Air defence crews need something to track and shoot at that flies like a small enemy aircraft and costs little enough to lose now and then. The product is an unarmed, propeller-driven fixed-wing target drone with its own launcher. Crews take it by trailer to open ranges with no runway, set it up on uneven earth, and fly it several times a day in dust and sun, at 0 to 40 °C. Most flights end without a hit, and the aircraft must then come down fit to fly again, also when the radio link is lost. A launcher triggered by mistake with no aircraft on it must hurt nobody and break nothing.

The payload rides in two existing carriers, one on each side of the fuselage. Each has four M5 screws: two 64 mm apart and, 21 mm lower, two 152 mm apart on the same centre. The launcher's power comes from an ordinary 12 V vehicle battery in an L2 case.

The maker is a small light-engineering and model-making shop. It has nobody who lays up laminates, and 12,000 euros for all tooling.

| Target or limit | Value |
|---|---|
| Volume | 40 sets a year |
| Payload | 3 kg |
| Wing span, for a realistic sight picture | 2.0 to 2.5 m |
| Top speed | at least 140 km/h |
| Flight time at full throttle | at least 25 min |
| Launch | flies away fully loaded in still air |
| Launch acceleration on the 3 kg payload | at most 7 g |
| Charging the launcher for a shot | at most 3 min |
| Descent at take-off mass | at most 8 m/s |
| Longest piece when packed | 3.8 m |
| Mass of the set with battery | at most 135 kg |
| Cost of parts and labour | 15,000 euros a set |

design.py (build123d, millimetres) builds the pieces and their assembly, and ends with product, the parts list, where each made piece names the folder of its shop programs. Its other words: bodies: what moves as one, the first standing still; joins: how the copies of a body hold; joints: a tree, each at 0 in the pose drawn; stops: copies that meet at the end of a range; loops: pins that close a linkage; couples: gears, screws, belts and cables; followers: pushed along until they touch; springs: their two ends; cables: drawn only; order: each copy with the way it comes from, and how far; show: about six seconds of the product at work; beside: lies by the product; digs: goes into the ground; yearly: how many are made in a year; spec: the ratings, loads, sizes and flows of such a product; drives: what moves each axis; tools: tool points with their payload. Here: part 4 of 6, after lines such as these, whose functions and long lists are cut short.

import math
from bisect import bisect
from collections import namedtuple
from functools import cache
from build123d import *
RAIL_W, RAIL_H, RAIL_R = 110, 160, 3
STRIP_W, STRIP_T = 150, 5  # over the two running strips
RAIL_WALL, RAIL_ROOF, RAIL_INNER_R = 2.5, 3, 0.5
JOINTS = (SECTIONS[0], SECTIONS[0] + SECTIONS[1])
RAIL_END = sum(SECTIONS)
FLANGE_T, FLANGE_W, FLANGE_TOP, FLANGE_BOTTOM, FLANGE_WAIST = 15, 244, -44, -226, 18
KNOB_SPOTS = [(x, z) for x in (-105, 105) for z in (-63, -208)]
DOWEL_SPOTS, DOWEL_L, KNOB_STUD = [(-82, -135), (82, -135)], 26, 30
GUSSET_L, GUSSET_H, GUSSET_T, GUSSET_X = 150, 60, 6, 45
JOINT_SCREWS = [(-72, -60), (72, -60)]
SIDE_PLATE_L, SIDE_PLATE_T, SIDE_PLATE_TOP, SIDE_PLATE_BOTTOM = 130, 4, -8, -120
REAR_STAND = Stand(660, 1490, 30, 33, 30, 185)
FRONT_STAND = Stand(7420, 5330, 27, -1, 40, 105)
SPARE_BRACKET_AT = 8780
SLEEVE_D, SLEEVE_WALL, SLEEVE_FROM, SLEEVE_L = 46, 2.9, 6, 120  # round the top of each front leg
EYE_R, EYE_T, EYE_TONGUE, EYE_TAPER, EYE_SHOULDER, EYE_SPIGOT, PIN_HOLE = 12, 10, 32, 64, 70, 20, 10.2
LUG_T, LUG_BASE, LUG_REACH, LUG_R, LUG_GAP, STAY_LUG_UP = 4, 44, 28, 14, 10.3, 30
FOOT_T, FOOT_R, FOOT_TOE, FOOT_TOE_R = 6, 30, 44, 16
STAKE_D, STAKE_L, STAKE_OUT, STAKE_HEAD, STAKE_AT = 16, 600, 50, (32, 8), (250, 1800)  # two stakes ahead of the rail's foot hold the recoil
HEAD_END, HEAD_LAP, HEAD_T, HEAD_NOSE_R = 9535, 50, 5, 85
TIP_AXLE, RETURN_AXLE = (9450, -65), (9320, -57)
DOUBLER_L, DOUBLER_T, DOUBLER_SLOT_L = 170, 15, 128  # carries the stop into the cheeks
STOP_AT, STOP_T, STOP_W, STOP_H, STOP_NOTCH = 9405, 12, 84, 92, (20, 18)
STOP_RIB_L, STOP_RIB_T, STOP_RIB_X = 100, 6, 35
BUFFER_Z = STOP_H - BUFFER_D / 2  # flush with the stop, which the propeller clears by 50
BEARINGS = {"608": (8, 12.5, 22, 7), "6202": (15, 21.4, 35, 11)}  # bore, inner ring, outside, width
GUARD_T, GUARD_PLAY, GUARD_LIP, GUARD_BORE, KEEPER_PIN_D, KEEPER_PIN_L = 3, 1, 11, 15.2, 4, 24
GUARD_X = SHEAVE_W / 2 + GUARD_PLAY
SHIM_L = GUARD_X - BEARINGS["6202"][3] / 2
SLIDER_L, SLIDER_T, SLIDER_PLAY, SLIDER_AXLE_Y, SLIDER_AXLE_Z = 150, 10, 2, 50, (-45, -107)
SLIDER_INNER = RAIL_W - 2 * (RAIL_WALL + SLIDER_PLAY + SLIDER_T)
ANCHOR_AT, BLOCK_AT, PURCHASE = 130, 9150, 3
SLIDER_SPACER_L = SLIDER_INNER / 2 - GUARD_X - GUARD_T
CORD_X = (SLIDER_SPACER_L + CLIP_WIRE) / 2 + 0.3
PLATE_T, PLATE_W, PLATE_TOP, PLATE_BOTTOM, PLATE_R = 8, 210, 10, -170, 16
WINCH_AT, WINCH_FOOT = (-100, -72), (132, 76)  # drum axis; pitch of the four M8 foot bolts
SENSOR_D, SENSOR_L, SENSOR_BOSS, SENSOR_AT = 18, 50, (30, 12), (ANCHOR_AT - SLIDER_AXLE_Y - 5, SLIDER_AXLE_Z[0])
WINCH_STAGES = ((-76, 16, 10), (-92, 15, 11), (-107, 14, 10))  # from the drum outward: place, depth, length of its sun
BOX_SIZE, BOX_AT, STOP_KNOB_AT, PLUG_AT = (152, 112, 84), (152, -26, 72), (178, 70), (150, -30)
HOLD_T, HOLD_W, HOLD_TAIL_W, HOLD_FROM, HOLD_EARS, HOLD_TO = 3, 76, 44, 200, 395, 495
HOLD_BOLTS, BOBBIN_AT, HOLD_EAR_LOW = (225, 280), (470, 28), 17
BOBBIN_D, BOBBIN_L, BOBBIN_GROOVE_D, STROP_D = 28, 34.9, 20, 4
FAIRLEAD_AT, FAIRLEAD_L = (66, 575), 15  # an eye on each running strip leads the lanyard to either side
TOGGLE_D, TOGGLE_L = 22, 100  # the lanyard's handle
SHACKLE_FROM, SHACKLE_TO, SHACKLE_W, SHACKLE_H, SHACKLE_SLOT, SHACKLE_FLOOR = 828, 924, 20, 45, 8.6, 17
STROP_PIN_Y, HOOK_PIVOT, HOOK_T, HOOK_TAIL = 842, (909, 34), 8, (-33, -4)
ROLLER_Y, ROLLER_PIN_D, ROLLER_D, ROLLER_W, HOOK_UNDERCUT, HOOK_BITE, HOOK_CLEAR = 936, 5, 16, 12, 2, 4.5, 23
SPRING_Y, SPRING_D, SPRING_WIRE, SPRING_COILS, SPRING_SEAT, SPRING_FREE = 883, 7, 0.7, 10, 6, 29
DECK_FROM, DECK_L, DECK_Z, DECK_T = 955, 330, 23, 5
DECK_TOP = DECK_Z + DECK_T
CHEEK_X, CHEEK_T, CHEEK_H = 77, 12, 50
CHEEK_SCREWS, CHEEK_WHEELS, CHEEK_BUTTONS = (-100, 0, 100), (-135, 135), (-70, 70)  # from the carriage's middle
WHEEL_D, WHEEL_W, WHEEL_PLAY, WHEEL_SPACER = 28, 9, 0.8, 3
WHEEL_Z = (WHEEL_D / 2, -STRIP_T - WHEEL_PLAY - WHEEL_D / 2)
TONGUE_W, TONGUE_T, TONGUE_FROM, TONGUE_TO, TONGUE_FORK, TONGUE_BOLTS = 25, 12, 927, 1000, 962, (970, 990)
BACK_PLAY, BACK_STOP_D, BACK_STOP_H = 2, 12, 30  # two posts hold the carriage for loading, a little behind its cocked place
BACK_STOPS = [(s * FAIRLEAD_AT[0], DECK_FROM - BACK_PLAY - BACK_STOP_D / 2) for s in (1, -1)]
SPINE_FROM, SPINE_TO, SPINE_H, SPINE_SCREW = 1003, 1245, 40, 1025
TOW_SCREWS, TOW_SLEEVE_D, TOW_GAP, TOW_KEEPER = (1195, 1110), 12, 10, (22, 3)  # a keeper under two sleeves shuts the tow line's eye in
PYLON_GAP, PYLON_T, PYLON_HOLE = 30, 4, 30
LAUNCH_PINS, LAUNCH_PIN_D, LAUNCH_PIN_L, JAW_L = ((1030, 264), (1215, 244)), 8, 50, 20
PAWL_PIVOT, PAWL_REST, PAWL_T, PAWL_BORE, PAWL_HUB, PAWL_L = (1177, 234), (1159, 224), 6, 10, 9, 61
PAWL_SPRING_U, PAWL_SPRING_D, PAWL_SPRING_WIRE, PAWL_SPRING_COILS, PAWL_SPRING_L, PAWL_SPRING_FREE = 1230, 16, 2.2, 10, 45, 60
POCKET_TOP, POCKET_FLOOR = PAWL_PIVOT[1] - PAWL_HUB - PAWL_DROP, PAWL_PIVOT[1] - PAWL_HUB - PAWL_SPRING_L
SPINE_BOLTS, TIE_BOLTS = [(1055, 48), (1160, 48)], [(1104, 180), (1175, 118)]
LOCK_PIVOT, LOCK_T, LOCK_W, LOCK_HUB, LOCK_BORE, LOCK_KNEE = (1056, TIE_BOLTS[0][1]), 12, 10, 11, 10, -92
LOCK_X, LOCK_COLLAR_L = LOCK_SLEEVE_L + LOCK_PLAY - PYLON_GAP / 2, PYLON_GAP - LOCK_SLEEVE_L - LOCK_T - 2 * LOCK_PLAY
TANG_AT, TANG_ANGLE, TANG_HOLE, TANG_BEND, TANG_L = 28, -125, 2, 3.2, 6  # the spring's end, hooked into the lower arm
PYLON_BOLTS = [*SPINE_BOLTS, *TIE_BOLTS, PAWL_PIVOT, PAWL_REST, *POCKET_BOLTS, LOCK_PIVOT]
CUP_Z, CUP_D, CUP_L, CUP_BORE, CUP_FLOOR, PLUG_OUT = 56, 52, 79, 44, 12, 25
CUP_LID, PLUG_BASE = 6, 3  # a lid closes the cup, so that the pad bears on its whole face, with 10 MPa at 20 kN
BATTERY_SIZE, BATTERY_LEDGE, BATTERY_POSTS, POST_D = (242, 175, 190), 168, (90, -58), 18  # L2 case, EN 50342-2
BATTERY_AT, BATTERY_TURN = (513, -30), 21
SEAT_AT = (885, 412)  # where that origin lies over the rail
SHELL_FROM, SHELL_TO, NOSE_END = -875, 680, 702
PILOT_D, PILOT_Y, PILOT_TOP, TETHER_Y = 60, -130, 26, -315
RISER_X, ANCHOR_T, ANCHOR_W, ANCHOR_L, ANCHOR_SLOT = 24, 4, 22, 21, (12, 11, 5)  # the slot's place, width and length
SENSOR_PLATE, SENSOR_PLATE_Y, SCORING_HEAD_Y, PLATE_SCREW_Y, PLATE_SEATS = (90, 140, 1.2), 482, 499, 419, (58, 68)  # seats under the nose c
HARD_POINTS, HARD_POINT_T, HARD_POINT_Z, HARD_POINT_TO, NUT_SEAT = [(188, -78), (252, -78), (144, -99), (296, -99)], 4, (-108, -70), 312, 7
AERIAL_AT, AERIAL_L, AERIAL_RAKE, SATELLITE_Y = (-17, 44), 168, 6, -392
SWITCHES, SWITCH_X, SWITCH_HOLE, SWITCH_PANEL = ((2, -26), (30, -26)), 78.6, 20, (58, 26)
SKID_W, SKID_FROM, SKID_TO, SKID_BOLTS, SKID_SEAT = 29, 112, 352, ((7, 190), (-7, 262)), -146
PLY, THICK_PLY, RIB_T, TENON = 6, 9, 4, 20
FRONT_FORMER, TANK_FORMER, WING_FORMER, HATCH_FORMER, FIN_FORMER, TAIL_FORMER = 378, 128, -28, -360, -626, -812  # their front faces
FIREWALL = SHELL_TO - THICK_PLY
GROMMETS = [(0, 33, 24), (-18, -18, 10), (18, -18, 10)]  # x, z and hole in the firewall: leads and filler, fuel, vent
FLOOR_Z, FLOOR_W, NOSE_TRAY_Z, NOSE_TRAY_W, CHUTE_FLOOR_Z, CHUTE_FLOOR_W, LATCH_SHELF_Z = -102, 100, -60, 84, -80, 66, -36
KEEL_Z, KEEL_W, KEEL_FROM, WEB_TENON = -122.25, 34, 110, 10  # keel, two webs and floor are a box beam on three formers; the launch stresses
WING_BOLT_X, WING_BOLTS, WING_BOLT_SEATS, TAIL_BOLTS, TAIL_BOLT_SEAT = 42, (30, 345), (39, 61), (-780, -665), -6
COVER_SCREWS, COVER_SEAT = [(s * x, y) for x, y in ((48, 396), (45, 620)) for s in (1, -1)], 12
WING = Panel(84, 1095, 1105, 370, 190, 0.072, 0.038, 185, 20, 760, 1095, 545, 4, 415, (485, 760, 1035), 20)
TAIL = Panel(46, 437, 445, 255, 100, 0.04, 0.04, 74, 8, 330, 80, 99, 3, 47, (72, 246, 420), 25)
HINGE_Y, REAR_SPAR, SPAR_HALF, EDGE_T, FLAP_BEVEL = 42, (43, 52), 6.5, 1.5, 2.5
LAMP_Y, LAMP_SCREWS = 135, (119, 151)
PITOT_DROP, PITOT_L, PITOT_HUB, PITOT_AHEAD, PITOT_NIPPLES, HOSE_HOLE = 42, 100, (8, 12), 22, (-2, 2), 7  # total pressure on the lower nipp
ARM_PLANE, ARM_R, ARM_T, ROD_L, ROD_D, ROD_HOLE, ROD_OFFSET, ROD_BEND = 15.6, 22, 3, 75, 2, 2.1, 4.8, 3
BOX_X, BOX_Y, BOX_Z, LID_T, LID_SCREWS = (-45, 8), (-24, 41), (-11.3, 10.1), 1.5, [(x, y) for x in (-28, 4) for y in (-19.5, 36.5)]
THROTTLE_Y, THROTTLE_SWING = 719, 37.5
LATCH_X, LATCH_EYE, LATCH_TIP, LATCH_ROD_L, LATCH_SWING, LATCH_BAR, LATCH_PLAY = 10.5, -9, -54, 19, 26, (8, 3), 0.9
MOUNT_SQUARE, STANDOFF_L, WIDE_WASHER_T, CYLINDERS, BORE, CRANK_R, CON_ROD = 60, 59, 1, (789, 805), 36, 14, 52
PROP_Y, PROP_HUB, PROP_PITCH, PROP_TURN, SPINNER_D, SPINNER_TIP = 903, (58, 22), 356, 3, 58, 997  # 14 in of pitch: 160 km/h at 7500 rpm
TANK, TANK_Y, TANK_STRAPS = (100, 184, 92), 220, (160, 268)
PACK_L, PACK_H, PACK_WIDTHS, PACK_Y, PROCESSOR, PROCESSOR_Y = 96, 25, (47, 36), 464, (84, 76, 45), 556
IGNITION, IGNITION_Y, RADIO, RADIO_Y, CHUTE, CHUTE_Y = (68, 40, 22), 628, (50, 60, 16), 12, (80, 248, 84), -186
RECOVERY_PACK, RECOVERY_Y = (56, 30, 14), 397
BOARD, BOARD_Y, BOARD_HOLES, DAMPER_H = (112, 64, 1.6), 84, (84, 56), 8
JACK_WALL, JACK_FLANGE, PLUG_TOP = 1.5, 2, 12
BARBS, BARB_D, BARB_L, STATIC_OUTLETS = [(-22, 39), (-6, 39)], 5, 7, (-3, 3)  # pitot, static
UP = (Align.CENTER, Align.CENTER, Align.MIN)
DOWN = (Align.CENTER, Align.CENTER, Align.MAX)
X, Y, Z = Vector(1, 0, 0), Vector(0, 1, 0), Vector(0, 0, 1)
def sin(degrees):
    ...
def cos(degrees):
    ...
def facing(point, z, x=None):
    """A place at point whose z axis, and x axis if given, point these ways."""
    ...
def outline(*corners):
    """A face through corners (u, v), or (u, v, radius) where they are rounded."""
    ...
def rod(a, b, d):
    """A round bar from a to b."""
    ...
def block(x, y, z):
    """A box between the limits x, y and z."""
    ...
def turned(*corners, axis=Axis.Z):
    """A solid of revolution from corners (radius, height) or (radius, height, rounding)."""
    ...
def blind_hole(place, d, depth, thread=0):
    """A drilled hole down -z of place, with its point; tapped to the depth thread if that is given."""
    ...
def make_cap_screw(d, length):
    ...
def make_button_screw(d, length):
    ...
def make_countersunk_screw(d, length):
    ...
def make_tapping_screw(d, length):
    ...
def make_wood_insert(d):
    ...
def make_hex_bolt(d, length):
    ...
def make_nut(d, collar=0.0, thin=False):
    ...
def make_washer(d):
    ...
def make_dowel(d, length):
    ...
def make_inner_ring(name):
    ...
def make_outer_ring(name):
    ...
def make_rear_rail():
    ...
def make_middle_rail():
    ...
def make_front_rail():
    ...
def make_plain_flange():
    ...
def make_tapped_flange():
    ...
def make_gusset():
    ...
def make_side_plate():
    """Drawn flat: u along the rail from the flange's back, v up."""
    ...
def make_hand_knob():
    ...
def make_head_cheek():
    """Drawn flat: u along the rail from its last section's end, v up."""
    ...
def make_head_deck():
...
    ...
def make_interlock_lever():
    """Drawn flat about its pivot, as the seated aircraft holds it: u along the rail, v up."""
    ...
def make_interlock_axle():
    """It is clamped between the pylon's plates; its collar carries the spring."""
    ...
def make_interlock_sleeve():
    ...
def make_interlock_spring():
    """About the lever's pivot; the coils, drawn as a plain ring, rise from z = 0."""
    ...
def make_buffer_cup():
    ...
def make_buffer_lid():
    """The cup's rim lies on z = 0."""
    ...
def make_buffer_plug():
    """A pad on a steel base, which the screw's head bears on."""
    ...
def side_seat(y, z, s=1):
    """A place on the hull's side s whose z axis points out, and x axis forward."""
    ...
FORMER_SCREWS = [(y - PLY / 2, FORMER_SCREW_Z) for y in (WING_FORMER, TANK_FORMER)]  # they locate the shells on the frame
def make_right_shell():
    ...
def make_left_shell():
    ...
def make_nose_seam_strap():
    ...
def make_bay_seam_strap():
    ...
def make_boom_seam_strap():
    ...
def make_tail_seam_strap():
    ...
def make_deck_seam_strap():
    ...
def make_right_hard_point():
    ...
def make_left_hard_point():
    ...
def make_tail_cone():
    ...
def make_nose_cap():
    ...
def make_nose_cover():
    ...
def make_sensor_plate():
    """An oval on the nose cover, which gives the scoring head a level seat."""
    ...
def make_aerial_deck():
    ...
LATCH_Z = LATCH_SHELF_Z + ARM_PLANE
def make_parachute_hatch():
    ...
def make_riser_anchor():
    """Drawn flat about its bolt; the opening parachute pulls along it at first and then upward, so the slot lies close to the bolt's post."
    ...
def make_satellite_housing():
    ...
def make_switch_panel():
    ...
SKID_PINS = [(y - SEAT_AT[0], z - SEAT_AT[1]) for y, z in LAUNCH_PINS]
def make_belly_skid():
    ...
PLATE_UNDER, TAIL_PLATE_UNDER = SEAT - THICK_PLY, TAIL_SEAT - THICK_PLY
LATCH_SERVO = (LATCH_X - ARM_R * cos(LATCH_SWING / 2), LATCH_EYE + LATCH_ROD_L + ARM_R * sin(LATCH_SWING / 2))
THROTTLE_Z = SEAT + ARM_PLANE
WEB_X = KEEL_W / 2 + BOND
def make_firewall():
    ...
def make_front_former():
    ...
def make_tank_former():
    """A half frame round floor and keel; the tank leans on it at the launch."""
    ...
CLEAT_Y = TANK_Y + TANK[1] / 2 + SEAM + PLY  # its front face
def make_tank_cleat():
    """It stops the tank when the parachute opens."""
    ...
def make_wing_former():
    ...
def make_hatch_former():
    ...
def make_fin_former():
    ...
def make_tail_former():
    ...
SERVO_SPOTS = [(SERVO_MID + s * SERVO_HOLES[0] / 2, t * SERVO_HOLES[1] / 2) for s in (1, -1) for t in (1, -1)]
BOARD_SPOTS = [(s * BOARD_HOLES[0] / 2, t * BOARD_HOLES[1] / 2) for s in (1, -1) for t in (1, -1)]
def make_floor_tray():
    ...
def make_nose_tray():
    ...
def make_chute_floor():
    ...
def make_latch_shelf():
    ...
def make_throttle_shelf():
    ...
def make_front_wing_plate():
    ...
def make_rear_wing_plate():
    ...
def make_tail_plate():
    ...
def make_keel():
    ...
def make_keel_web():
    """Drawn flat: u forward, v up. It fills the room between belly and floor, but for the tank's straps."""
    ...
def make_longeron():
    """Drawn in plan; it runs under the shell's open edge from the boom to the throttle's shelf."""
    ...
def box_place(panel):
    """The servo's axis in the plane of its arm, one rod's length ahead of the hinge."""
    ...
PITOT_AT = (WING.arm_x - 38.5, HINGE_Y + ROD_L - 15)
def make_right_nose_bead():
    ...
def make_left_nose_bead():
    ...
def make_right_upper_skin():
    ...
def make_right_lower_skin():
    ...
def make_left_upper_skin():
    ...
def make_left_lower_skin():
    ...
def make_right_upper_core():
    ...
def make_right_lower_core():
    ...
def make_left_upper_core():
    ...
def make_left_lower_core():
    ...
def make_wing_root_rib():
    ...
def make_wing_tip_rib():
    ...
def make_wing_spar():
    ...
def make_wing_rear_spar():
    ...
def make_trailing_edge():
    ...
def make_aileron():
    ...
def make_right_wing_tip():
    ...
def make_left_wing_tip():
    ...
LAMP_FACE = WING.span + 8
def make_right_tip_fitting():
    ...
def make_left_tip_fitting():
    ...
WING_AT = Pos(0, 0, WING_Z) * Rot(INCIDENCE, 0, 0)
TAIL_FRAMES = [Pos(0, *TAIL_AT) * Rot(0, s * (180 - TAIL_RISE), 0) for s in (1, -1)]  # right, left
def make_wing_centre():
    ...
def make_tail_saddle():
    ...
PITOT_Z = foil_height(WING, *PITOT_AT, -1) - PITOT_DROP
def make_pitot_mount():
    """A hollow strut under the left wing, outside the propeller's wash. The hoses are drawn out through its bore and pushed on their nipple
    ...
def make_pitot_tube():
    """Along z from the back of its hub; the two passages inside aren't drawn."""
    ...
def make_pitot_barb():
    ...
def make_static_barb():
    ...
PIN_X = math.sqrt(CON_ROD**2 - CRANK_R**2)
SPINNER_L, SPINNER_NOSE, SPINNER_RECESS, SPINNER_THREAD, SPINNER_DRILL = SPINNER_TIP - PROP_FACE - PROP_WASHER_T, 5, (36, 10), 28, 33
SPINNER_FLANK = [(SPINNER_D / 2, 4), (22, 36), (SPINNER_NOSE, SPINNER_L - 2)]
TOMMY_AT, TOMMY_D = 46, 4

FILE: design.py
def make_spinner():
    """It screws on the shaft's end over the propeller's nut, and clamps the washer as a second nut."""
    bore, depth = SPINNER_RECESS
    with BuildPart() as spinner:
        with BuildSketch(Plane.XZ):
            with BuildLine():
                Polyline((SPINNER_NOSE, SPINNER_L - 2), (SPINNER_NOSE - 2.5, SPINNER_L), (0, SPINNER_L), (0, depth), (bore / 2, depth), (bore / 2, 0), (SPINNER_D / 2, 0), SPINNER_FLANK[0])
                ThreePointArc(*SPINNER_FLANK)
            make_face()
        revolve()
        add(blind_hole(facing((0, 0, 0), -Z), 10, SPINNER_DRILL, SPINNER_THREAD), mode=Mode.SUBTRACT)
        add(rod((-SPINNER_D, 0, TOMMY_AT), (SPINNER_D, 0, TOMMY_AT), TOMMY_D), mode=Mode.SUBTRACT)
    return spinner.part


# ---------------------------------------------------------------- Equipment: bought, but for the board


def rounded_box(size, r):
    with BuildPart() as box:
        Box(*size, align=UP)
        fillet(box.edges().filter_by(Axis.Y), r)
        chamfer(box.faces().filter_by(Axis.Y).edges(), r / 3)
    return box.part


TANK_R, TANK_NIPPLES = 14, (-8, 0, 8)


def make_fuel_tank():
    _, length, height = TANK
    with BuildPart() as tank:
        add(rounded_box(TANK, TANK_R))
        add(rod((0, 0, height / 2 + 14), (0, length / 2 + 10, height / 2 + 14), 30))
        add(Pos(0, 0, 1.5) * rounded_box([size - 3 for size in TANK], TANK_R - 1.5), mode=Mode.SUBTRACT)
        add([rod((x, length / 2, height / 2 + 14), (x, length / 2 + 20, height / 2 + 14), 3.5) for x in TANK_NIPPLES])  # feed, filler, vent
    return tank.part


def strap(width, height, r):
    """Round what stands on a tray, and round the tray."""
    def loop(grow):
        return outline((-width / 2 - grow, -PLY - grow), (width / 2 + grow, -PLY - grow), (width / 2 + grow, height + grow, r + grow), (-width / 2 - grow, height + grow, r + grow))
    with BuildPart() as band:
        with BuildSketch(Plane.XZ):
            add(loop(1.25))
            add(loop(0.05), mode=Mode.SUBTRACT)
        extrude(amount=10, both=True)
    return band.part


def make_tank_strap():
    return strap(FLOOR_W, TANK[2], TANK_R)


def make_pack_strap():
    return strap(NOSE_TRAY_W, PACK_H, 3)


def make_processor_strap():
    return strap(NOSE_TRAY_W, PROCESSOR[2], 3)


def make_flight_pack():
    return rounded_box((PACK_WIDTHS[0], PACK_L, PACK_H), 3)


def make_ignition_pack():
    return rounded_box((PACK_WIDTHS[1], PACK_L, PACK_H), 3)


def make_recovery_pack():
    return rounded_box(RECOVERY_PACK, 3)


SCORING_STUD = 18


def make_scoring_head():
    with BuildPart() as head:
        add(turned((0, -SCORING_STUD), (4, -SCORING_STUD), (4, 0), (7, 0), (7, 4), (5, 6), (5, 14), (3, 16), (3, 22, 2), (0, 22)))
    return head.part


def make_socket(jack):
    """Its flange lies on the plate, z = 0."""
    width, length = (size + 2 * JACK_WALL for size in jack.size)
    with BuildPart() as socket:
        Box(width, length, THICK_PLY, align=DOWN)
        Box(width + 4, length + 4, JACK_FLANGE, align=UP)
        with Locations((0, 0, JACK_FLANGE)):
            add(plug_nose(jack), mode=Mode.SUBTRACT)
    return socket.part


def plug_nose(jack):
    """Two cut corners key it."""
    half, deep = (size / 2 for size in jack.size)
    return Solid.extrude(outline((-half, -deep), (half - 1.5, -deep), (half, 1.5 - deep), (half, deep - 1.5), (half - 1.5, deep), (-half, deep)), Z * -8)


def make_plug(jack):
    with BuildPart() as plug_:
        with Locations((0, 0, JACK_FLANGE)):
            Box(*(size + 2 * JACK_WALL for size in jack.size), PLUG_TOP - JACK_FLANGE, align=UP)
            add(plug_nose(jack))
        chamfer(plug_.faces().sort_by(Axis.Z)[-1].edges(), 1)
    return plug_.part


def make_scoring_processor():
    return rounded_box(PROCESSOR, 3)


def make_ignition_unit():
    return rounded_box(IGNITION, 3)


def make_radio_modem():
    return rounded_box(RADIO, 2)


def make_parachute():
    with BuildPart() as pack:
        add(rounded_box(CHUTE, 22))
        add(rod((0, PILOT_Y - CHUTE_Y, CHUTE[2] / 2), (0, PILOT_Y - CHUTE_Y, PILOT_TOP - CHUTE_FLOOR_Z), PILOT_D))  # the pilot chute, whose spring the hatch holds down
    return pack.part


def make_satellite_receiver():
    return rounded_box((21, 32, 7), 1)


def make_whip_aerial():
    with BuildPart() as whip:
        add(turned((0, -17), (3, -17), (3, 0), (7, 0), (7, 6), (5, 8), (5, 24), (3.8, 34), (3.2, AERIAL_L, 3), (0, AERIAL_L)))
    return whip.part


def make_fuel_filler():
    with BuildPart() as filler:
        add(turned((0, -22), (3.97, -22), (3.97, 0), (8.5, 0), (8.5, 9), (7, 11), (7, 17, 2), (0, 17)))
    return filler.part


def make_eye_bolt(length):
    with BuildPart() as bolt:
        add(turned((0, -length), (3, -length), (3, 0), (5.2, 0), (5.2, 2), (2, 4), (0, 4)))
        add(ring((0, 0, 8.5), 5.8, 3.6))
    return bolt.part


def make_grommet(hole):
    r, wall, lip = hole / 2, 2, 1.2
    with BuildPart() as grommet:
        add(turned((r - wall, -wall, 1), (r + lip, -wall, 1), (r + lip, 0), (r, 0), (r, THICK_PLY), (r + lip, THICK_PLY), (r + lip, THICK_PLY + wall, 1), (r - wall, THICK_PLY + wall, 1)))
    return grommet.part


SWITCH_PIVOT, SWITCH_THROW = 4, 20


def make_switch_body():
    with BuildPart() as switch:
        add(block((-6.5, 6.5), (-4, 4), (-13, -3)))
        add(block((-5, 5), (-0.4, 0.4), (-18.1, -13)))
        add(turned((0, -3), (3, -3), (3, 5), (2.45, 5), (2.45, 1), (0, 1)))
    return switch.part


def make_switch_lever():
    with BuildPart() as lever:
        Sphere(2.4)
        add(turned((0, 0), (1.1, 0), (1.25, 10, 1.1), (0, 10)))
    return lever.part


def make_lamp():
    with BuildPart() as led:
        add(turned((0, 0), (2.9, 0), (2.9, 1), (2.5, 1), (2.5, 8.6, 2.4), (0, 8.6)))
        add(block((-1.5, 1.5), (-0.25, 0.25), (-4, 0)))
    return led.part


def make_board_damper():
    with BuildPart() as damper:
        add(turned((0, -11), (1.5, -11), (1.5, 0), (4, 0), (4, DAMPER_H), (1.5, DAMPER_H), (1.5, DAMPER_H - 5), (0, DAMPER_H - 5)))
    return damper.part


def make_autopilot_board():
    width, length, thickness = BOARD
    with BuildPart() as board:
        with BuildSketch():
            RectangleRounded(width, length, 3)
            with Locations(*BOARD_SPOTS):
                Circle(1.6, mode=Mode.SUBTRACT)
        extrude(amount=thickness)
    return board.part


# ---------------------------------------------------------------- Where the launcher's pieces sit, in the rail's frame

SIDES = (1, -1)  # right, left
STANDS = (REAR_STAND, FRONT_STAND)
STAND_SIDES = [(stand, stand_side(stand, s)) for stand in STANDS for s in SIDES]


def across(x, y, z, s=1):
    """A place for what is drawn flat (u along the rail, v up), or round about z, with z to the side s."""
    return facing((x, y, z), X * s, Y * s)


def crosswise(y):
    """A place for a plate across the rail (u across, v up) whose front face lies at y."""
    return facing((0, y, 0), -Y, X)


def level(side):
    """The leg's lean, seen from above."""
    return (side.down - SKY * side.down.dot(SKY)).normalized()


def strut_ends(a, b, normal):
    """The places of a strut between the pins a and b: its first eye, its tube, its second eye."""
    way = (b - a).normalized()
    return facing(a, way, normal), facing(a + way * EYE_SHOULDER, way, normal), facing(b, -way, normal)


def lug_pair(pin, way, side):
    normal = way.cross(side.down)
    return [facing(pin + normal * (s * LUG_GAP / 2), normal * s, way) for s in SIDES]


GUSSETS = [facing((x + s * GUSSET_T / 2, y + s * FLANGE_T, -RAIL_H), X * -s, Y * s) for y in JOINTS for s in (-1, 1) for x in (GUSSET_X, -GUSSET_X)]
SIDE_PLATES = [across(side * (RAIL_W + SIDE_PLATE_T) / 2 - s * SIDE_PLATE_T / 2, y + s * FLANGE_T, 0, s) for y in JOINTS for s in (-1, 1) for side in SIDES]
JOINT_WASHERS = [facing((x, y - FLANGE_T, z), -Y) for y in JOINTS for x, z in JOINT_SCREWS]
LEG_TOPS = [facing(side.top, side.down, side.normal) for _, side in STAND_SIDES]
LEGS = [facing(side.top + side.down * EYE_SHOULDER, side.down, SKY - side.down * SKY.dot(side.down)) for _, side in STAND_SIDES]
FEET = [facing(side.foot - SKY * FOOT_T, SKY, level(side)) for _, side in STAND_SIDES]
STAYS = [strut_ends(side.stay_top, side.stay_pin, side.normal) for _, side in STAND_SIDES]
TIES = [strut_ends(right.tie_pin, left.tie_pin, right.tie_way.cross(right.down)) for (_, right), (_, left) in (STAND_SIDES[:2], STAND_SIDES[2:])]
LUGS = [place for _, side in STAND_SIDES for pin, way in ((side.stay_pin, side.stay_way), (side.tie_pin, side.tie_way)) for place in lug_pair(pin, way, side)]
BRACKET_WASHERS = [facing(pin + side.normal * EYE_T / 2, side.normal) for _, side in STAND_SIDES for pin in (side.top, side.stay_top)]
SPARE_BOLTS = [Pos(0, SPARE_BRACKET_AT, -RAIL_H) * seat * Pos(0, 0, EYE_T) for seat in bracket_seats(FRONT_STAND)]

SLIDERS = (ANCHOR_AT, BLOCK_AT)
SLIDER_AXLE_PLACES = [across(0, at + y, z) for at in SLIDERS for y, z in SLIDER_AXLES]
SLIDER_SCREWS = [across(s * (SLIDER_INNER / 2 + SLIDER_T - 0.24), at + y, z, s) for at in SLIDERS for s in SIDES for y, z in SLIDER_AXLES]
SHEAVES = [across(0, *TIP_AXLE), across(0, *RETURN_AXLE), SLIDER_AXLE_PLACES[-1]]
SHEAVE_BEARINGS = [place * Pos(0, 0, -BEARINGS["6202"][3] / 2) for place in SHEAVES]
SHEAVE_SHIMS = [place * Rot(turn, 0, 0) * Pos(0, 0, BEARINGS["6202"][3] / 2) for place in SHEAVES for turn in (0, 180)]
SHEAVE_SPACERS = [shim * Pos(0, 0, SHIM_L + GUARD_T) for shim in SHEAVE_SHIMS]
KEEPER_PINS = [across(0, at + u, v) for at, spots in ((RAIL_END, HEAD_KEEPERS), (BLOCK_AT, BLOCK_KEEPERS)) for u, v in spots]
ROPE_HOOK = Pos(0, ANCHOR_AT - SLIDER_AXLE_Y, SLIDER_AXLE_Z[1]) * Rot(0, 0, 180)
SENSOR = across(-RAIL_W / 2, *SENSOR_AT, -1)
SENSOR_FACE = SENSOR * Pos(0, 0, 0.5 - RAIL_WALL)
CORDS = [(s * CORD_X, ANCHOR_AT + SLIDER_AXLE_Y, z) for s in SIDES for z in SLIDER_AXLE_Z]
CORD_SPACERS = [place * Pos(0, 0, -SLIDER_SPACER_L / 2) for place in SLIDER_AXLE_PLACES[2:6]]

WINCH = Pos(0, *WINCH_AT)
CARRIERS = [WINCH * Pos(x, 0, 0) * Rot(40 * k, 0, 0) for k, (x, _, _) in enumerate(WINCH_STAGES)]
STOP_KNOB = WINCH * facing((STOP_KNOB_AT[0], BOX_AT[1] - BOX_SIZE[1] / 2, STOP_KNOB_AT[1]), -Y)
BATTERY = Pos(*BATTERY_AT) * Rot(0, 0, BATTERY_TURN)
POSTS = [BATTERY * Pos(s * BATTERY_POSTS[0], BATTERY_POSTS[1], BATTERY_LEDGE) for s in SIDES]
CLAMPS = [post * Pos(0, 0, 5) * Rot(0, 0, turn) for post, turn in zip(POSTS, (0, -16))]
REMOTE = Pos(250, -520, 0) * Rot(0, 0, 25)
STAKES = [Pos(s * STAKE_AT[0], STAKE_AT[1], 0) for s in SIDES]
LANYARD_END = facing((1560, 560, TOGGLE_D / 2), (sin(30), cos(30), 0), (cos(30), -sin(30), 0))

WHEELS = [across(s * WHEEL_X, CARRIAGE_MID + y, z, s) for s in SIDES for y in CHEEK_WHEELS for z in WHEEL_Z]
WHEEL_BEARINGS = [place * Pos(0, 0, -BEARINGS["608"][3] / 2) for place in WHEELS]
PYLON_FACE = PYLON_GAP / 2 + PYLON_T
BUFFER = facing((0, SPINE_TO, CUP_Z), Y)
ROLLER = across(0, ROLLER_Y, DECK_TOP + TONGUE_T / 2)
LOCK_SPRING = across(LOCK_X + LOCK_T + TANG_BEND, *LOCK_PIVOT)

# ---------------------------------------------------------------- Where the aircraft's pieces sit, in its frame

AIR = RAIL * Pos(0, *SEAT_AT)
Surface = namedtuple("Surface", "name panel s frame")  # s: the way of the span along the frame's x
SURFACES = [Surface("right aileron", WING, 1, WING_AT), Surface("left aileron", WING, -1, WING_AT), Surface("right ruddervator", TAIL, -1, TAIL_FRAMES[0]), Surface("left ruddervator", TAIL, 1, TAIL_FRAMES[1])]
WINGS, TAILS = SURFACES[:2], SURFACES[2:]
Link = namedtuple("Link", "name servo arm rod length")


def handed(surface):
    """For a piece that is the same above and below: turned over, it serves the other side."""
    return surface.frame * Rot(0, 90 - 90 * surface.s, 0)


def rib_place(surface, x):
    return surface.frame * facing((surface.s * x - RIB_T / 2, 0, 0), X, Y)


def servo_place(surface):
    return surface.frame * Pos((surface.s - 1) * surface.panel.arm_x, 0, 0) * box_place(surface.panel)


def link(name, frame, at, out, lead, arm, rod_way, under=False, length=ROD_L):
    """A servo whose arm swings about at; its rod lies beyond the arm, or under it."""
    ears = Vector(at) - out * ARM_PLANE
    return Link(name, frame * facing(ears, out, lead), frame * facing(ears, out, arm), frame * facing(Vector(at) + arm * ARM_R, -out if under else out, rod_way), length)


LINKS = [
    *[link(f.name, servo_place(f), (0, 0, 0), X * f.s, -Y, Vector(0, sin(f.panel.tilt), cos(f.panel.tilt)), -Y) for f in SURFACES],
    link("throttle", Location(), (0, THROTTLE_Y - ROD_L, THROTTLE_Z), Z, Y, X, Y, under=True),
    link("latch", Location(), (*LATCH_SERVO, LATCH_Z), Z, -X, Vector(cos(LATCH_SWING / 2), -sin(LATCH_SWING / 2), 0), -Y, length=LATCH_ROD_L),
]
HINGES = [handed(f) * Pos(x, HINGE_Y, 0) for f in SURFACES for x in f.panel.hinges]
LIDS = [servo_place(f) * Pos(0, 0, BOX_Z[1] + LID_T / 2) * Rot(0, 90 - 90 * f.s, 0) * Pos(0, 0, -LID_T / 2) for f in SURFACES]
LID_SCREW_PLACES = [servo_place(f) * Pos(f.s * x, y, BOX_Z[1] + LID_T) for f in SURFACES for x, y in LID_SCREWS]
SERVO_BOLTS = [(one.servo * Pos(*spot_), thickness) for one, thickness in zip(LINKS[4:], (THICK_PLY, PLY)) for spot_ in SERVO_SPOTS]
WING_BOLT_SPOTS = [(s * WING_BOLT_X, y) for y in WING_BOLTS for s in SIDES]
BOLT_SEATS = [*[facing((x, y, SKID_SEAT), -Z) for x, y in SKID_BOLTS], *[Pos(0, y, TAIL_BOLT_SEAT) for y in TAIL_BOLTS]]
ANCHORS = [Pos(s * WING_BOLT_X, y, seat) * Rot(0, 0, turn) for y, seat, turn in zip(WING_BOLTS, WING_BOLT_SEATS, (0, 180)) for s in SIDES]
HARD_SEATS, FORMER_SEATS = ([side_seat(*at, s) for s in SIDES for at in spots] for spots in (HARD_POINTS, FORMER_SCREWS))
PITOT = WING_AT * facing((-PITOT_AT[0], PITOT_AT[1] + PITOT_AHEAD, PITOT_Z), Y, Z)
BOLT_HEADS = [seat * Pos(0, 0, 1.6) for seat in BOLT_SEATS]
LARGE_INSERTS = [*[facing((x, y, PLATE_UNDER), -Z) for x, y in WING_BOLT_SPOTS], *[facing((0, y, TAIL_PLATE_UNDER), -Z) for y in TAIL_BOLTS], *[Pos(x, y, KEEL_Z) for x, y in SKID_BOLTS]]
CRANK_PINS = [Vector(0, y, s * CRANK_R) for s, y in zip(SIDES, CYLINDERS)]
PISTON_PINS = [Vector(s * PIN_X, y, 0) for s, y in zip(SIDES, CYLINDERS)]
BANKS = [Pos(0, y, 0) * Rot(0, 0, 90 - 90 * s) for s, y in zip(SIDES, CYLINDERS)]
TOGGLES = [across(SWITCH_X, *at) * Rot(0, 0, 90) for at in SWITCHES]
DAMPERS = [Pos(x, BOARD_Y + y, FLOOR_Z) for x, y in BOARD_SPOTS]
BOARD_TOP = FLOOR_Z + DAMPER_H + BOARD[2]
PACK_X = [s * (NOSE_TRAY_W - width) / 2 for s, width in zip((-1, 1), PACK_WIDTHS)]

if __name__ == "__main__":
    def each(piece, places, frame=RAIL):
        return [frame * place * piece for place in places]

    assembly = Compound(children=[
        RAIL * make_rear_rail(),  # Rear rail-1
        RAIL * Pos(0, JOINTS[0], 0) * make_middle_rail(),  # Middle rail-1
        RAIL * Pos(0, JOINTS[1], 0) * make_front_rail(),  # Front rail-1
        *each(make_plain_flange(), [crosswise(y) for y in JOINTS]),  # Plain flange
        *each(make_tapped_flange(), [crosswise(y + FLANGE_T) for y in JOINTS]),  # Tapped flange
        *each(make_gusset(), GUSSETS),  # Gusset
        *each(make_side_plate(), SIDE_PLATES),  # Side plate
        *each(make_washer(10), JOINT_WASHERS),  # Joint washer
        *each(make_cap_screw(10, 35), [washer * Pos(0, 0, 2) for washer in JOINT_WASHERS]),  # Joint screw
        *each(make_dowel(8, DOWEL_L), [facing((x, y + FLANGE_T, z), -Y) for y in JOINTS for x, z in DOWEL_SPOTS]),  # Flange dowel
        *each(make_hand_knob(), [facing((x, y - FLANGE_T, z), -Y) for y in JOINTS for x, z in KNOB_SPOTS]),  # Hand knob
        RAIL * crosswise(0) * make_winch_plate(),  # Winch plate-1
        RAIL * make_anchor_stop(),  # Anchor stop-1
        *each(make_head_cheek(), [across(x, RAIL_END, 0) for x in (RAIL_W / 2, -RAIL_W / 2 - HEAD_T)]),  # Head cheek
        RAIL * Pos(0, RAIL_END, -STRIP_T) * make_head_deck(),  # Head deck-1
        RAIL * Pos(0, HEAD_END, -STRIP_T - DOUBLER_T) * make_head_doubler(),  # Head doubler-1
        RAIL * crosswise(STOP_AT + STOP_T) * make_stop_plate(),  # Stop plate-1
        *each(make_stop_rib(), [across(s * STOP_RIB_X - STOP_RIB_T / 2, STOP_AT + STOP_T, 0) for s in SIDES]),  # Stop rib
        RAIL * facing((0, STOP_AT, BUFFER_Z), -Y) * make_tip_buffer(),  # Tip buffer-1
        RAIL * facing((0, STOP_AT + STOP_T, BUFFER_Z), Y) * make_washer(12),  # Buffer washer-1
        RAIL * facing((0, STOP_AT + STOP_T + 2.5, BUFFER_Z), Y) * make_nut(12, 3.6),  # Buffer nut-1
        *each(make_rear_bracket(), [Pos(0, y, -RAIL_H) for y in (REAR_STAND.leg_at, REAR_STAND.stay_at)]),  # Rear bracket
        *each(make_front_bracket(), [Pos(0, y, -RAIL_H) for y in (FRONT_STAND.stay_at, FRONT_STAND.leg_at, SPARE_BRACKET_AT)]),  # Front bracket
        *each(make_rear_leg(), LEGS[:2]),  # Rear leg
        *each(make_front_leg(), LEGS[2:]),  # Front leg
        *each(make_leg_sleeve(), [leg * Pos(0, 0, SLEEVE_FROM) for leg in LEGS[2:]]),  # Leg sleeve
        *each(make_rear_stay(), [stay[1] for stay in STAYS[:2]]),  # Rear stay
        *each(make_front_stay(), [stay[1] for stay in STAYS[2:]]),  # Front stay
        RAIL * TIES[0][1] * make_rear_tie(),  # Rear tie-1
        RAIL * TIES[1][1] * make_front_tie(),  # Front tie-1
        *each(make_leg_eye(), LEG_TOPS[2:]),  # Leg eye
        *each(make_stay_eye(), [*(end for stay in STAYS for end in stay[::2]), *LEG_TOPS[:2]]),  # Stay eye
        *each(make_tie_eye(), [end for tie in TIES for end in tie[::2]]),  # Tie eye
        *each(make_leg_lug(), LUGS),  # Leg lug
        *each(make_foot(), FEET),  # Foot
        *each(make_ground_peg(), [foot * Pos(FOOT_TOE, 0, FOOT_T) for foot in FEET]),  # Ground peg
        *each(make_ground_stake(), STAKES, Location()),  # Ground stake
        *each(make_washer(10), BRACKET_WASHERS),  # Bracket washer
        *each(make_hex_bolt(10, 30), [*(washer * Pos(0, 0, 2) for washer in BRACKET_WASHERS), *SPARE_BOLTS]),  # Bracket bolt
        *each(make_hex_bolt(10, 35), [lug * Pos(0, 0, LUG_T) for lug in LUGS[::2]]),  # Lug bolt
        *each(make_nut(10, 3), [lug * Pos(0, 0, LUG_T) for lug in LUGS[1::2]]),  # Lug nut
        RAIL * SHEAVES[0] * make_tip_sheave(),  # Tip sheave-1
        *each(make_small_sheave(), SHEAVES[1:]),  # Small sheave
        *each(make_inner_ring("6202"), SHEAVE_BEARINGS),  # Sheave inner ring
        *each(make_outer_ring("6202"), SHEAVE_BEARINGS),  # Sheave outer ring
        *each(make_head_axle(), SHEAVES[:2]),  # Head axle
        *each(make_head_spacer(), SHEAVE_SPACERS[:4]),  # Head spacer
        *each(make_sheave_shim(), SHEAVE_SHIMS),  # Sheave shim
        *each(make_head_guard(), [across(x, RAIL_END, 0) for x in (GUARD_X, -GUARD_X - GUARD_T)]),  # Head guard
        *each(make_block_guard(), [across(x, BLOCK_AT, 0) for x in (GUARD_X, -GUARD_X - GUARD_T)]),  # Block guard
        *each(make_keeper_pin(), KEEPER_PINS),  # Keeper pin
        *each(make_button_screw(8, 20), [across(s * (RAIL_W / 2 + HEAD_T), *at, s) for at in (TIP_AXLE, RETURN_AXLE) for s in SIDES]),  # Head screw
        *each(make_slider_cheek(), [across(s * SLIDER_INNER / 2, at, 0, s) for at in SLIDERS for s in SIDES]),  # Slider cheek
        *each(make_slider_axle(), SLIDER_AXLE_PLACES),  # Slider axle
        *each(make_slider_spacer(), SHEAVE_SPACERS[4:] + CORD_SPACERS),  # Slider spacer
        *each(make_countersunk_screw(8, 25), SLIDER_SCREWS),  # Slider screw
        *each(make_shock_cord(), [Pos(*cord) for cord in CORDS]),  # Shock cord
        RAIL * ROPE_HOOK * make_rope_hook(),  # Rope hook-1
        RAIL * SENSOR * make_sensor_boss(),  # Sensor boss-1
        RAIL * SENSOR_FACE * make_limit_sensor(),  # Limit sensor-1
        RAIL * SENSOR * Pos(0, 0, SENSOR_BOSS[1]) * make_sensor_nut(),  # Sensor nut-1

        RAIL * WINCH * make_winch_frame(),  # Winch frame-1
        *each(make_winch_tie_rod(), [WINCH * Pos(0, y, z) for y, z in TIE_RODS]),  # Winch tie rod
        RAIL * WINCH * make_winch_drum(),  # Winch drum-1
        RAIL * WINCH * make_winch_gear_housing(),  # Winch gear housing-1
        RAIL * WINCH * make_winch_cap(),  # Winch cap-1
        RAIL * CARRIERS[0] * make_winch_carrier(*WINCH_STAGES[0][1:]),  # Third carrier-1
        RAIL * CARRIERS[1] * make_winch_carrier(*WINCH_STAGES[1][1:]),  # Second carrier-1
        RAIL * CARRIERS[2] * make_winch_carrier(*WINCH_STAGES[2][1:]),  # First carrier-1
        RAIL * WINCH * make_winch_armature(),  # Winch armature-1
        *each(make_winch_bearing(), [WINCH * Pos(x, 0, 0) for x in (77, 211)]),  # Winch bearing
        RAIL * WINCH * make_winch_motor(),  # Winch motor-1
        RAIL * WINCH * make_winch_box(),  # Winch box-1
        RAIL * WINCH * make_winch_contactor(),  # Winch contactor-1
        RAIL * STOP_KNOB * make_stop_knob(),  # Stop knob-1
        RAIL * WINCH * Pos(*PLUG_AT, 110) * make_remote_plug(),  # Remote plug-1
        *each(make_cap_screw(8, 25), [WINCH * facing(Vector(hole) + Y * PLATE_T, Y) for hole in WINCH_HOLES]),  # Winch bolt
        REMOTE * make_remote(),  # Remote-1
        BATTERY * make_battery_case(),  # Battery case-1
        BATTERY * make_battery_lid(),  # Battery lid-1
        *each(make_battery_post(), POSTS, Location()),  # Battery post
        CLAMPS[0] * make_battery_clamp(),  # Red clamp-1
        CLAMPS[1] * make_battery_clamp(),  # Black clamp-1
        RAIL * make_strop_bracket(),  # Strop bracket-1
        RAIL * Pos(0, sum(HOLD_BOLTS) / 2, -RAIL_ROOF) * make_nut_plate(),  # Nut plate-1
        RAIL * Pos(0, HOLD_BOLTS[0], HOLD_T) * make_washer(12),  # Hold washer-1
        RAIL * Pos(0, HOLD_BOLTS[0], HOLD_T + 2.5) * make_hex_bolt(12, 20),  # Hold bolt-1
        RAIL * Pos(0, HOLD_BOLTS[1], 0) * make_clamp_handle(),  # Clamp handle-1
        RAIL * Pos(0, HOLD_BOLTS[1], HOLD_T) * make_nut(10, 3),  # Handle nut-1
        *each(make_bobbin(), [across(s * BOBBIN_L / 2, *BOBBIN_AT) for s in SIDES]),  # Bobbin
        RAIL * across(-HOLD_W / 2, *BOBBIN_AT, -1) * make_hex_bolt(10, 90),  # Bobbin bolt-1
        RAIL * across(HOLD_W / 2, *BOBBIN_AT) * make_nut(10, 3),  # Bobbin nut-1
        *each(make_strop(), [Pos(0, *BOBBIN_AT) * Rot(0, turn, 0) for turn in (0, 180)]),  # Strop
        RAIL * make_shackle(),  # Shackle-1
        *each(make_dowel(8, SHACKLE_W), [across(-SHACKLE_W / 2, y, z) for y, z in SHACKLE_PINS]),  # Shackle pin
        RAIL * across(-HOOK_T / 2, *HOOK_PIVOT) * make_release_hook(),  # Release hook-1
        RAIL * across(-HOOK_T / 2, *HOOK_PIVOT) * make_hook_bush(),  # Hook bush-1
        RAIL * Pos(0, SPRING_Y, SPRING_SEAT) * make_hook_spring(),  # Hook spring-1
        RAIL * across(-SHACKLE_W / 2, *SAFETY_SPOT, -1) * make_safety_pin(),  # Safety pin-1
        *each(make_eye_bolt(FAIRLEAD_L), [Pos(s * FAIRLEAD_AT[0], FAIRLEAD_AT[1], 0) * Rot(0, 0, s * 70) for s in SIDES]),  # Fairlead
        *each(make_nut(6, 1.8), [facing((s * FAIRLEAD_AT[0], FAIRLEAD_AT[1], -STRIP_T), -Z, Y) for s in SIDES]),  # Fairlead nut
        LANYARD_END * make_lanyard_handle(),  # Lanyard handle-1
        *each(make_back_stop(), [Pos(*at) for at in BACK_STOPS]),  # Back stop
        *each(make_cap_screw(6, 45), [Pos(*at, BACK_STOP_H) for at in BACK_STOPS]),  # Back stop screw
        *each(make_nut(6, 1.8), [facing((*at, -STRIP_T), -Z, Y) for at in BACK_STOPS]),  # Back stop nut
        RAIL * Pos(0, 0, DECK_Z) * make_carriage_deck(),  # Carriage deck-1
        *each(make_carriage_cheek(), [Pos(s * CHEEK_X, CARRIAGE_MID, 0) * Rot(0, 0, 90 - 90 * s) for s in SIDES]),  # Carriage cheek
        *each(make_button_screw(5, 16), [Pos(s * (CHEEK_X + CHEEK_T / 2), CARRIAGE_MID + y, DECK_TOP) for s in SIDES for y in CHEEK_SCREWS]),  # Cheek screw
        *each(make_guide_button(), [across(s * CHEEK_X, CARRIAGE_MID + y, -STRIP_T / 2, -s) for s in SIDES for y in CHEEK_BUTTONS]),  # Guide button
        *each(make_wheel(), [place * Rot(180, 0, 0) for place in WHEELS]),  # Wheel
        *each(make_inner_ring("608"), WHEEL_BEARINGS),  # Wheel inner ring
        *each(make_outer_ring("608"), WHEEL_BEARINGS),  # Wheel outer ring
        *each(make_wheel_spacer(), [place * Pos(0, 0, BEARINGS["608"][3]) for place in WHEEL_BEARINGS]),  # Wheel spacer
        *each(make_wheel_screw(), [place * Pos(0, 0, BEARINGS["608"][3] + WHEEL_SPACER) * Rot(180, 0, 0) for place in WHEEL_BEARINGS]),  # Wheel screw
        RAIL * Pos(0, 0, DECK_TOP) * make_catch_tongue(),  # Catch tongue-1
        RAIL * ROLLER * make_roller_inner_ring(),  # Roller inner ring-1
        RAIL * ROLLER * make_catch_roller(),  # Catch roller-1
        RAIL * ROLLER * Pos(0, 0, -ROLLER_PIN_L / 2) * make_dowel(ROLLER_PIN_D, ROLLER_PIN_L),  # Roller pin-1
        *each(make_cap_screw(6, 25), [Pos(0, y, DECK_TOP + TONGUE_T) for y in TONGUE_BOLTS]),  # Tongue screw
        *each(make_nut(6, 1.8), [facing((0, y, DECK_Z), -Z) for y in TONGUE_BOLTS]),  # Tongue nut
        RAIL * make_pylon_spine(),  # Pylon spine-1
        RAIL * facing((0, SPINE_SCREW, DECK_Z), -Z) * make_button_screw(8, 25),  # Spine screw-1
        *each(make_tow_sleeve(), [facing((0, y, DECK_Z), -Z) for y in TOW_SCREWS]),  # Tow sleeve
        RAIL * Pos(0, 0, DECK_Z - TOW_GAP - TOW_KEEPER[1]) * make_tow_keeper(),  # Tow keeper-1
        *each(make_button_screw(8, 35), [facing((0, y, DECK_Z - TOW_GAP - TOW_KEEPER[1]), -Z) for y in TOW_SCREWS]),  # Tow screw
        *each(make_pylon_plate(), [across(x, 0, 0) for x in (PYLON_GAP / 2, -PYLON_FACE)]),  # Pylon plate
        *each(make_pylon_spacer(), [across(-PYLON_GAP / 2, y, z) for y, z in TIE_BOLTS]),  # Pylon spacer
        *each(make_pawl_bush(), [across(s * BUSH_L, *at, -s) for s in SIDES for at in (PAWL_PIVOT, PAWL_REST)]),  # Pawl bush
        RAIL * across(-PAWL_T / 2, *PAWL_PIVOT) * make_pawl(),  # Pawl-1
        RAIL * make_spring_pocket(),  # Spring pocket-1
        RAIL * Pos(0, PAWL_SPRING_U, POCKET_FLOOR) * make_pawl_spring(),  # Pawl spring-1
        RAIL * across(PYLON_GAP / 2, *LOCK_PIVOT, -1) * make_interlock_axle(),  # Interlock axle-1
        RAIL * across(-PYLON_GAP / 2, *LOCK_PIVOT) * make_interlock_sleeve(),  # Interlock sleeve-1
        RAIL * across(LOCK_X, *LOCK_PIVOT) * make_interlock_lever(),  # Interlock lever-1
        RAIL * LOCK_SPRING * make_interlock_spring(),  # Interlock spring-1
        *each(make_cap_screw(5, 45), [across(PYLON_FACE, y, z) for y, z in PYLON_BOLTS]),  # Pylon screw
        *each(make_nut(5, 1.5), [across(-PYLON_FACE, y, z, -1) for y, z in PYLON_BOLTS]),  # Pylon nut
        RAIL * BUFFER * make_buffer_cup(),  # Buffer cup-1
        RAIL * BUFFER * Pos(0, 0, CUP_L) * make_buffer_lid(),  # Buffer lid-1
        RAIL * BUFFER * Pos(0, 0, CUP_L + CUP_LID + PLUG_BASE) * make_cap_screw(10, 110),  # Buffer screw-1
        RAIL * BUFFER * Pos(0, 0, CUP_L + CUP_LID) * make_buffer_plug(),  # Buffer plug-1
        AIR * make_right_shell(),  # Right shell-1
        AIR * make_left_shell(),  # Left shell-1
        AIR * make_nose_seam_strap(),  # Nose seam strap-1
        AIR * make_bay_seam_strap(),  # Bay seam strap-1
        AIR * make_boom_seam_strap(),  # Boom seam strap-1
        AIR * make_tail_seam_strap(),  # Tail seam strap-1
        AIR * make_deck_seam_strap(),  # Deck seam strap-1
        *each(make_tapping_screw(2.2, 9.5), FORMER_SEATS, AIR),  # Former screw
        AIR * make_right_hard_point(),  # Right hard point-1
        AIR * make_left_hard_point(),  # Left hard point-1
        *each(make_nut(5), [seat * Pos(0, 0, -NUT_SEAT) * Rot(180, 0, 0) for seat in HARD_SEATS], AIR),  # Payload nut
        *each(make_button_screw(5, 12), HARD_SEATS, AIR),  # Payload screw
        AIR * make_tail_cone(),  # Tail cone-1
        AIR * make_nose_cap(),  # Nose cap-1
        AIR * make_nose_cover(),  # Nose cover-1
        *each(make_cap_screw(4, 20), [Pos(x, y, COVER_SEAT) for x, y in COVER_SCREWS], AIR),  # Cover screw
        AIR * make_sensor_plate(),  # Sensor plate-1
        AIR * Pos(0, PLATE_SCREW_Y, PLATE_SEATS[1]) * make_tapping_screw(2.9, 9.5),  # Plate screw-1
        AIR * Pos(0, SCORING_HEAD_Y, PLATE_SEATS[1]) * make_scoring_head(),  # Scoring head-1
        AIR * facing((0, SCORING_HEAD_Y, PLATE_SEATS[0]), -Z) * make_washer(8),  # Scoring head washer-1
        AIR * facing((0, SCORING_HEAD_Y, PLATE_SEATS[0] - 1.6), -Z) * make_nut(8, thin=True),  # Scoring head nut-1
        AIR * make_aerial_deck(),  # Aerial deck-1
        AIR * make_parachute_hatch(),  # Parachute hatch-1
        AIR * make_satellite_housing(),  # Satellite housing-1
        AIR * make_switch_panel(),  # Switch panel-1
        AIR * make_belly_skid(),  # Belly skid-1
        *each(make_dowel(LAUNCH_PIN_D, LAUNCH_PIN_L), [across(-LAUNCH_PIN_L / 2, *pin) for pin in SKID_PINS], AIR),  # Launch pin
        *each(make_washer(6), BOLT_SEATS, AIR),  # Airframe washer
        *each(make_cap_screw(6, 25), BOLT_HEADS[:2], AIR),  # Skid bolt
        AIR * crosswise(SHELL_TO) * make_firewall(),  # Firewall-1
        AIR * facing((GROMMETS[0][0], FIREWALL, GROMMETS[0][1]), Y) * make_grommet(GROMMETS[0][2]),  # Lead grommet-1
        *each(make_grommet(GROMMETS[1][2]), [facing((x, FIREWALL, z), Y) for x, z, _ in GROMMETS[1:]], AIR),  # Hose grommet
        AIR * crosswise(FRONT_FORMER) * make_front_former(),  # Front former-1
        AIR * crosswise(TANK_FORMER) * make_tank_former(),  # Tank former-1
        AIR * crosswise(CLEAT_Y) * make_tank_cleat(),  # Tank cleat-1
        AIR * crosswise(WING_FORMER) * make_wing_former(),  # Wing former-1
        AIR * crosswise(HATCH_FORMER) * make_hatch_former(),  # Hatch former-1
        AIR * crosswise(FIN_FORMER) * make_fin_former(),  # Fin former-1
        AIR * crosswise(TAIL_FORMER) * make_tail_former(),  # Tail former-1
        AIR * Pos(0, 0, FLOOR_Z - PLY) * make_floor_tray(),  # Floor tray-1
        AIR * Pos(0, 0, NOSE_TRAY_Z - PLY) * make_nose_tray(),  # Nose tray-1
        AIR * Pos(0, 0, CHUTE_FLOOR_Z - PLY) * make_chute_floor(),  # Chute floor-1
        AIR * Pos(0, 0, LATCH_SHELF_Z - PLY) * make_latch_shelf(),  # Latch shelf-1
        AIR * Pos(0, 0, PLATE_UNDER) * make_throttle_shelf(),  # Throttle shelf-1
        AIR * Pos(0, 0, PLATE_UNDER) * make_front_wing_plate(),  # Front wing plate-1
        AIR * Pos(0, 0, PLATE_UNDER) * make_rear_wing_plate(),  # Rear wing plate-1
        AIR * Pos(0, 0, TAIL_PLATE_UNDER) * make_tail_plate(),  # Tail plate-1
        AIR * Pos(0, 0, KEEL_Z - THICK_PLY) * make_keel(),  # Keel-1
        *each(make_keel_web(), [across(x, 0, 0) for x in (WEB_X, -WEB_X - PLY)], AIR),  # Keel web
        *each(make_longeron(), [Pos(0, 0, PLATE_UNDER - PLY), Pos(0, 0, PLATE_UNDER) * Rot(0, 180, 0)], AIR),  # Longeron
        *each(make_wood_insert(6), LARGE_INSERTS, AIR),  # Wood insert
        *each(make_wood_insert(4), [facing((x, y, PLATE_UNDER), -Z) for x, y in COVER_SCREWS], AIR),  # Cover insert
        AIR * make_wing_centre(),  # Wing centre-1
        AIR * WING_AT * across(-WING.spar_to, WING.spar_y, 0) * make_wing_spar(),  # Wing spar-1
        *each(make_riser_anchor(), ANCHORS, AIR),  # Riser anchor
        *each(make_cap_screw(6, 50), [place * Pos(0, 0, ANCHOR_T) for place in ANCHORS[:2]], AIR),  # Wing bolt
        *each(make_cap_screw(6, 70), [place * Pos(0, 0, ANCHOR_T) for place in ANCHORS[2:]], AIR),  # Front wing bolt
        AIR * WING_AT * make_right_upper_skin(),  # Right upper skin-1
        AIR * WING_AT * make_right_lower_skin(),  # Right lower skin-1
        AIR * WING_AT * make_left_upper_skin(),  # Left upper skin-1
        AIR * WING_AT * make_left_lower_skin(),  # Left lower skin-1
        AIR * WING_AT * make_right_upper_core(),  # Right upper core-1
        AIR * WING_AT * make_right_lower_core(),  # Right lower core-1
        AIR * WING_AT * make_left_upper_core(),  # Left upper core-1
        AIR * WING_AT * make_left_lower_core(),  # Left lower core-1
        AIR * WING_AT * make_right_nose_bead(),  # Right nose bead-1
        AIR * WING_AT * make_left_nose_bead(),  # Left nose bead-1
        *each(make_wing_root_rib(), [rib_place(f, WING.root + RIB_T / 2) for f in WINGS], AIR),  # Wing root rib
        *each(make_wing_tip_rib(), [rib_place(f, WING.tip - RIB_T / 2) for f in WINGS], AIR),  # Wing tip rib
        *each(make_wing_rear_spar(), [handed(f) for f in WINGS], AIR),  # Wing rear spar
        *each(make_trailing_edge(), [handed(f) for f in WINGS], AIR),  # Trailing edge
        *each(make_aileron(), [handed(f) for f in WINGS], AIR),  # Aileron
        AIR * WING_AT * make_right_wing_tip(),  # Right wing tip-1
        AIR * WING_AT * make_left_wing_tip(),  # Left wing tip-1
        AIR * WING_AT * make_right_tip_fitting(),  # Right tip fitting-1
        AIR * WING_AT * make_left_tip_fitting(),  # Left tip fitting-1
        *each(make_lamp(), [WING_AT * across(s * (LAMP_FACE - 3), LAMP_Y, 0, s) for s in SIDES], AIR),  # Lamp
        *each(make_tapping_screw(2.9, 16), [WING_AT * across(s * LAMP_FACE, y, 0, s) for s in SIDES for y in LAMP_SCREWS], AIR),  # Tip screw
        AIR * WING_AT * make_pitot_mount(),  # Pitot mount-1
        AIR * PITOT * make_pitot_tube(),  # Pitot tube-1
        AIR * Pos(*BARBS[0], PLATE_UNDER) * make_pitot_barb(),  # Pitot barb-1
        AIR * Pos(*BARBS[1], PLATE_UNDER) * make_static_barb(),  # Static barb-1
        AIR * make_tail_saddle(),  # Tail saddle-1
        *each(make_cap_screw(6, 20), BOLT_HEADS[2:], AIR),  # Tail bolt
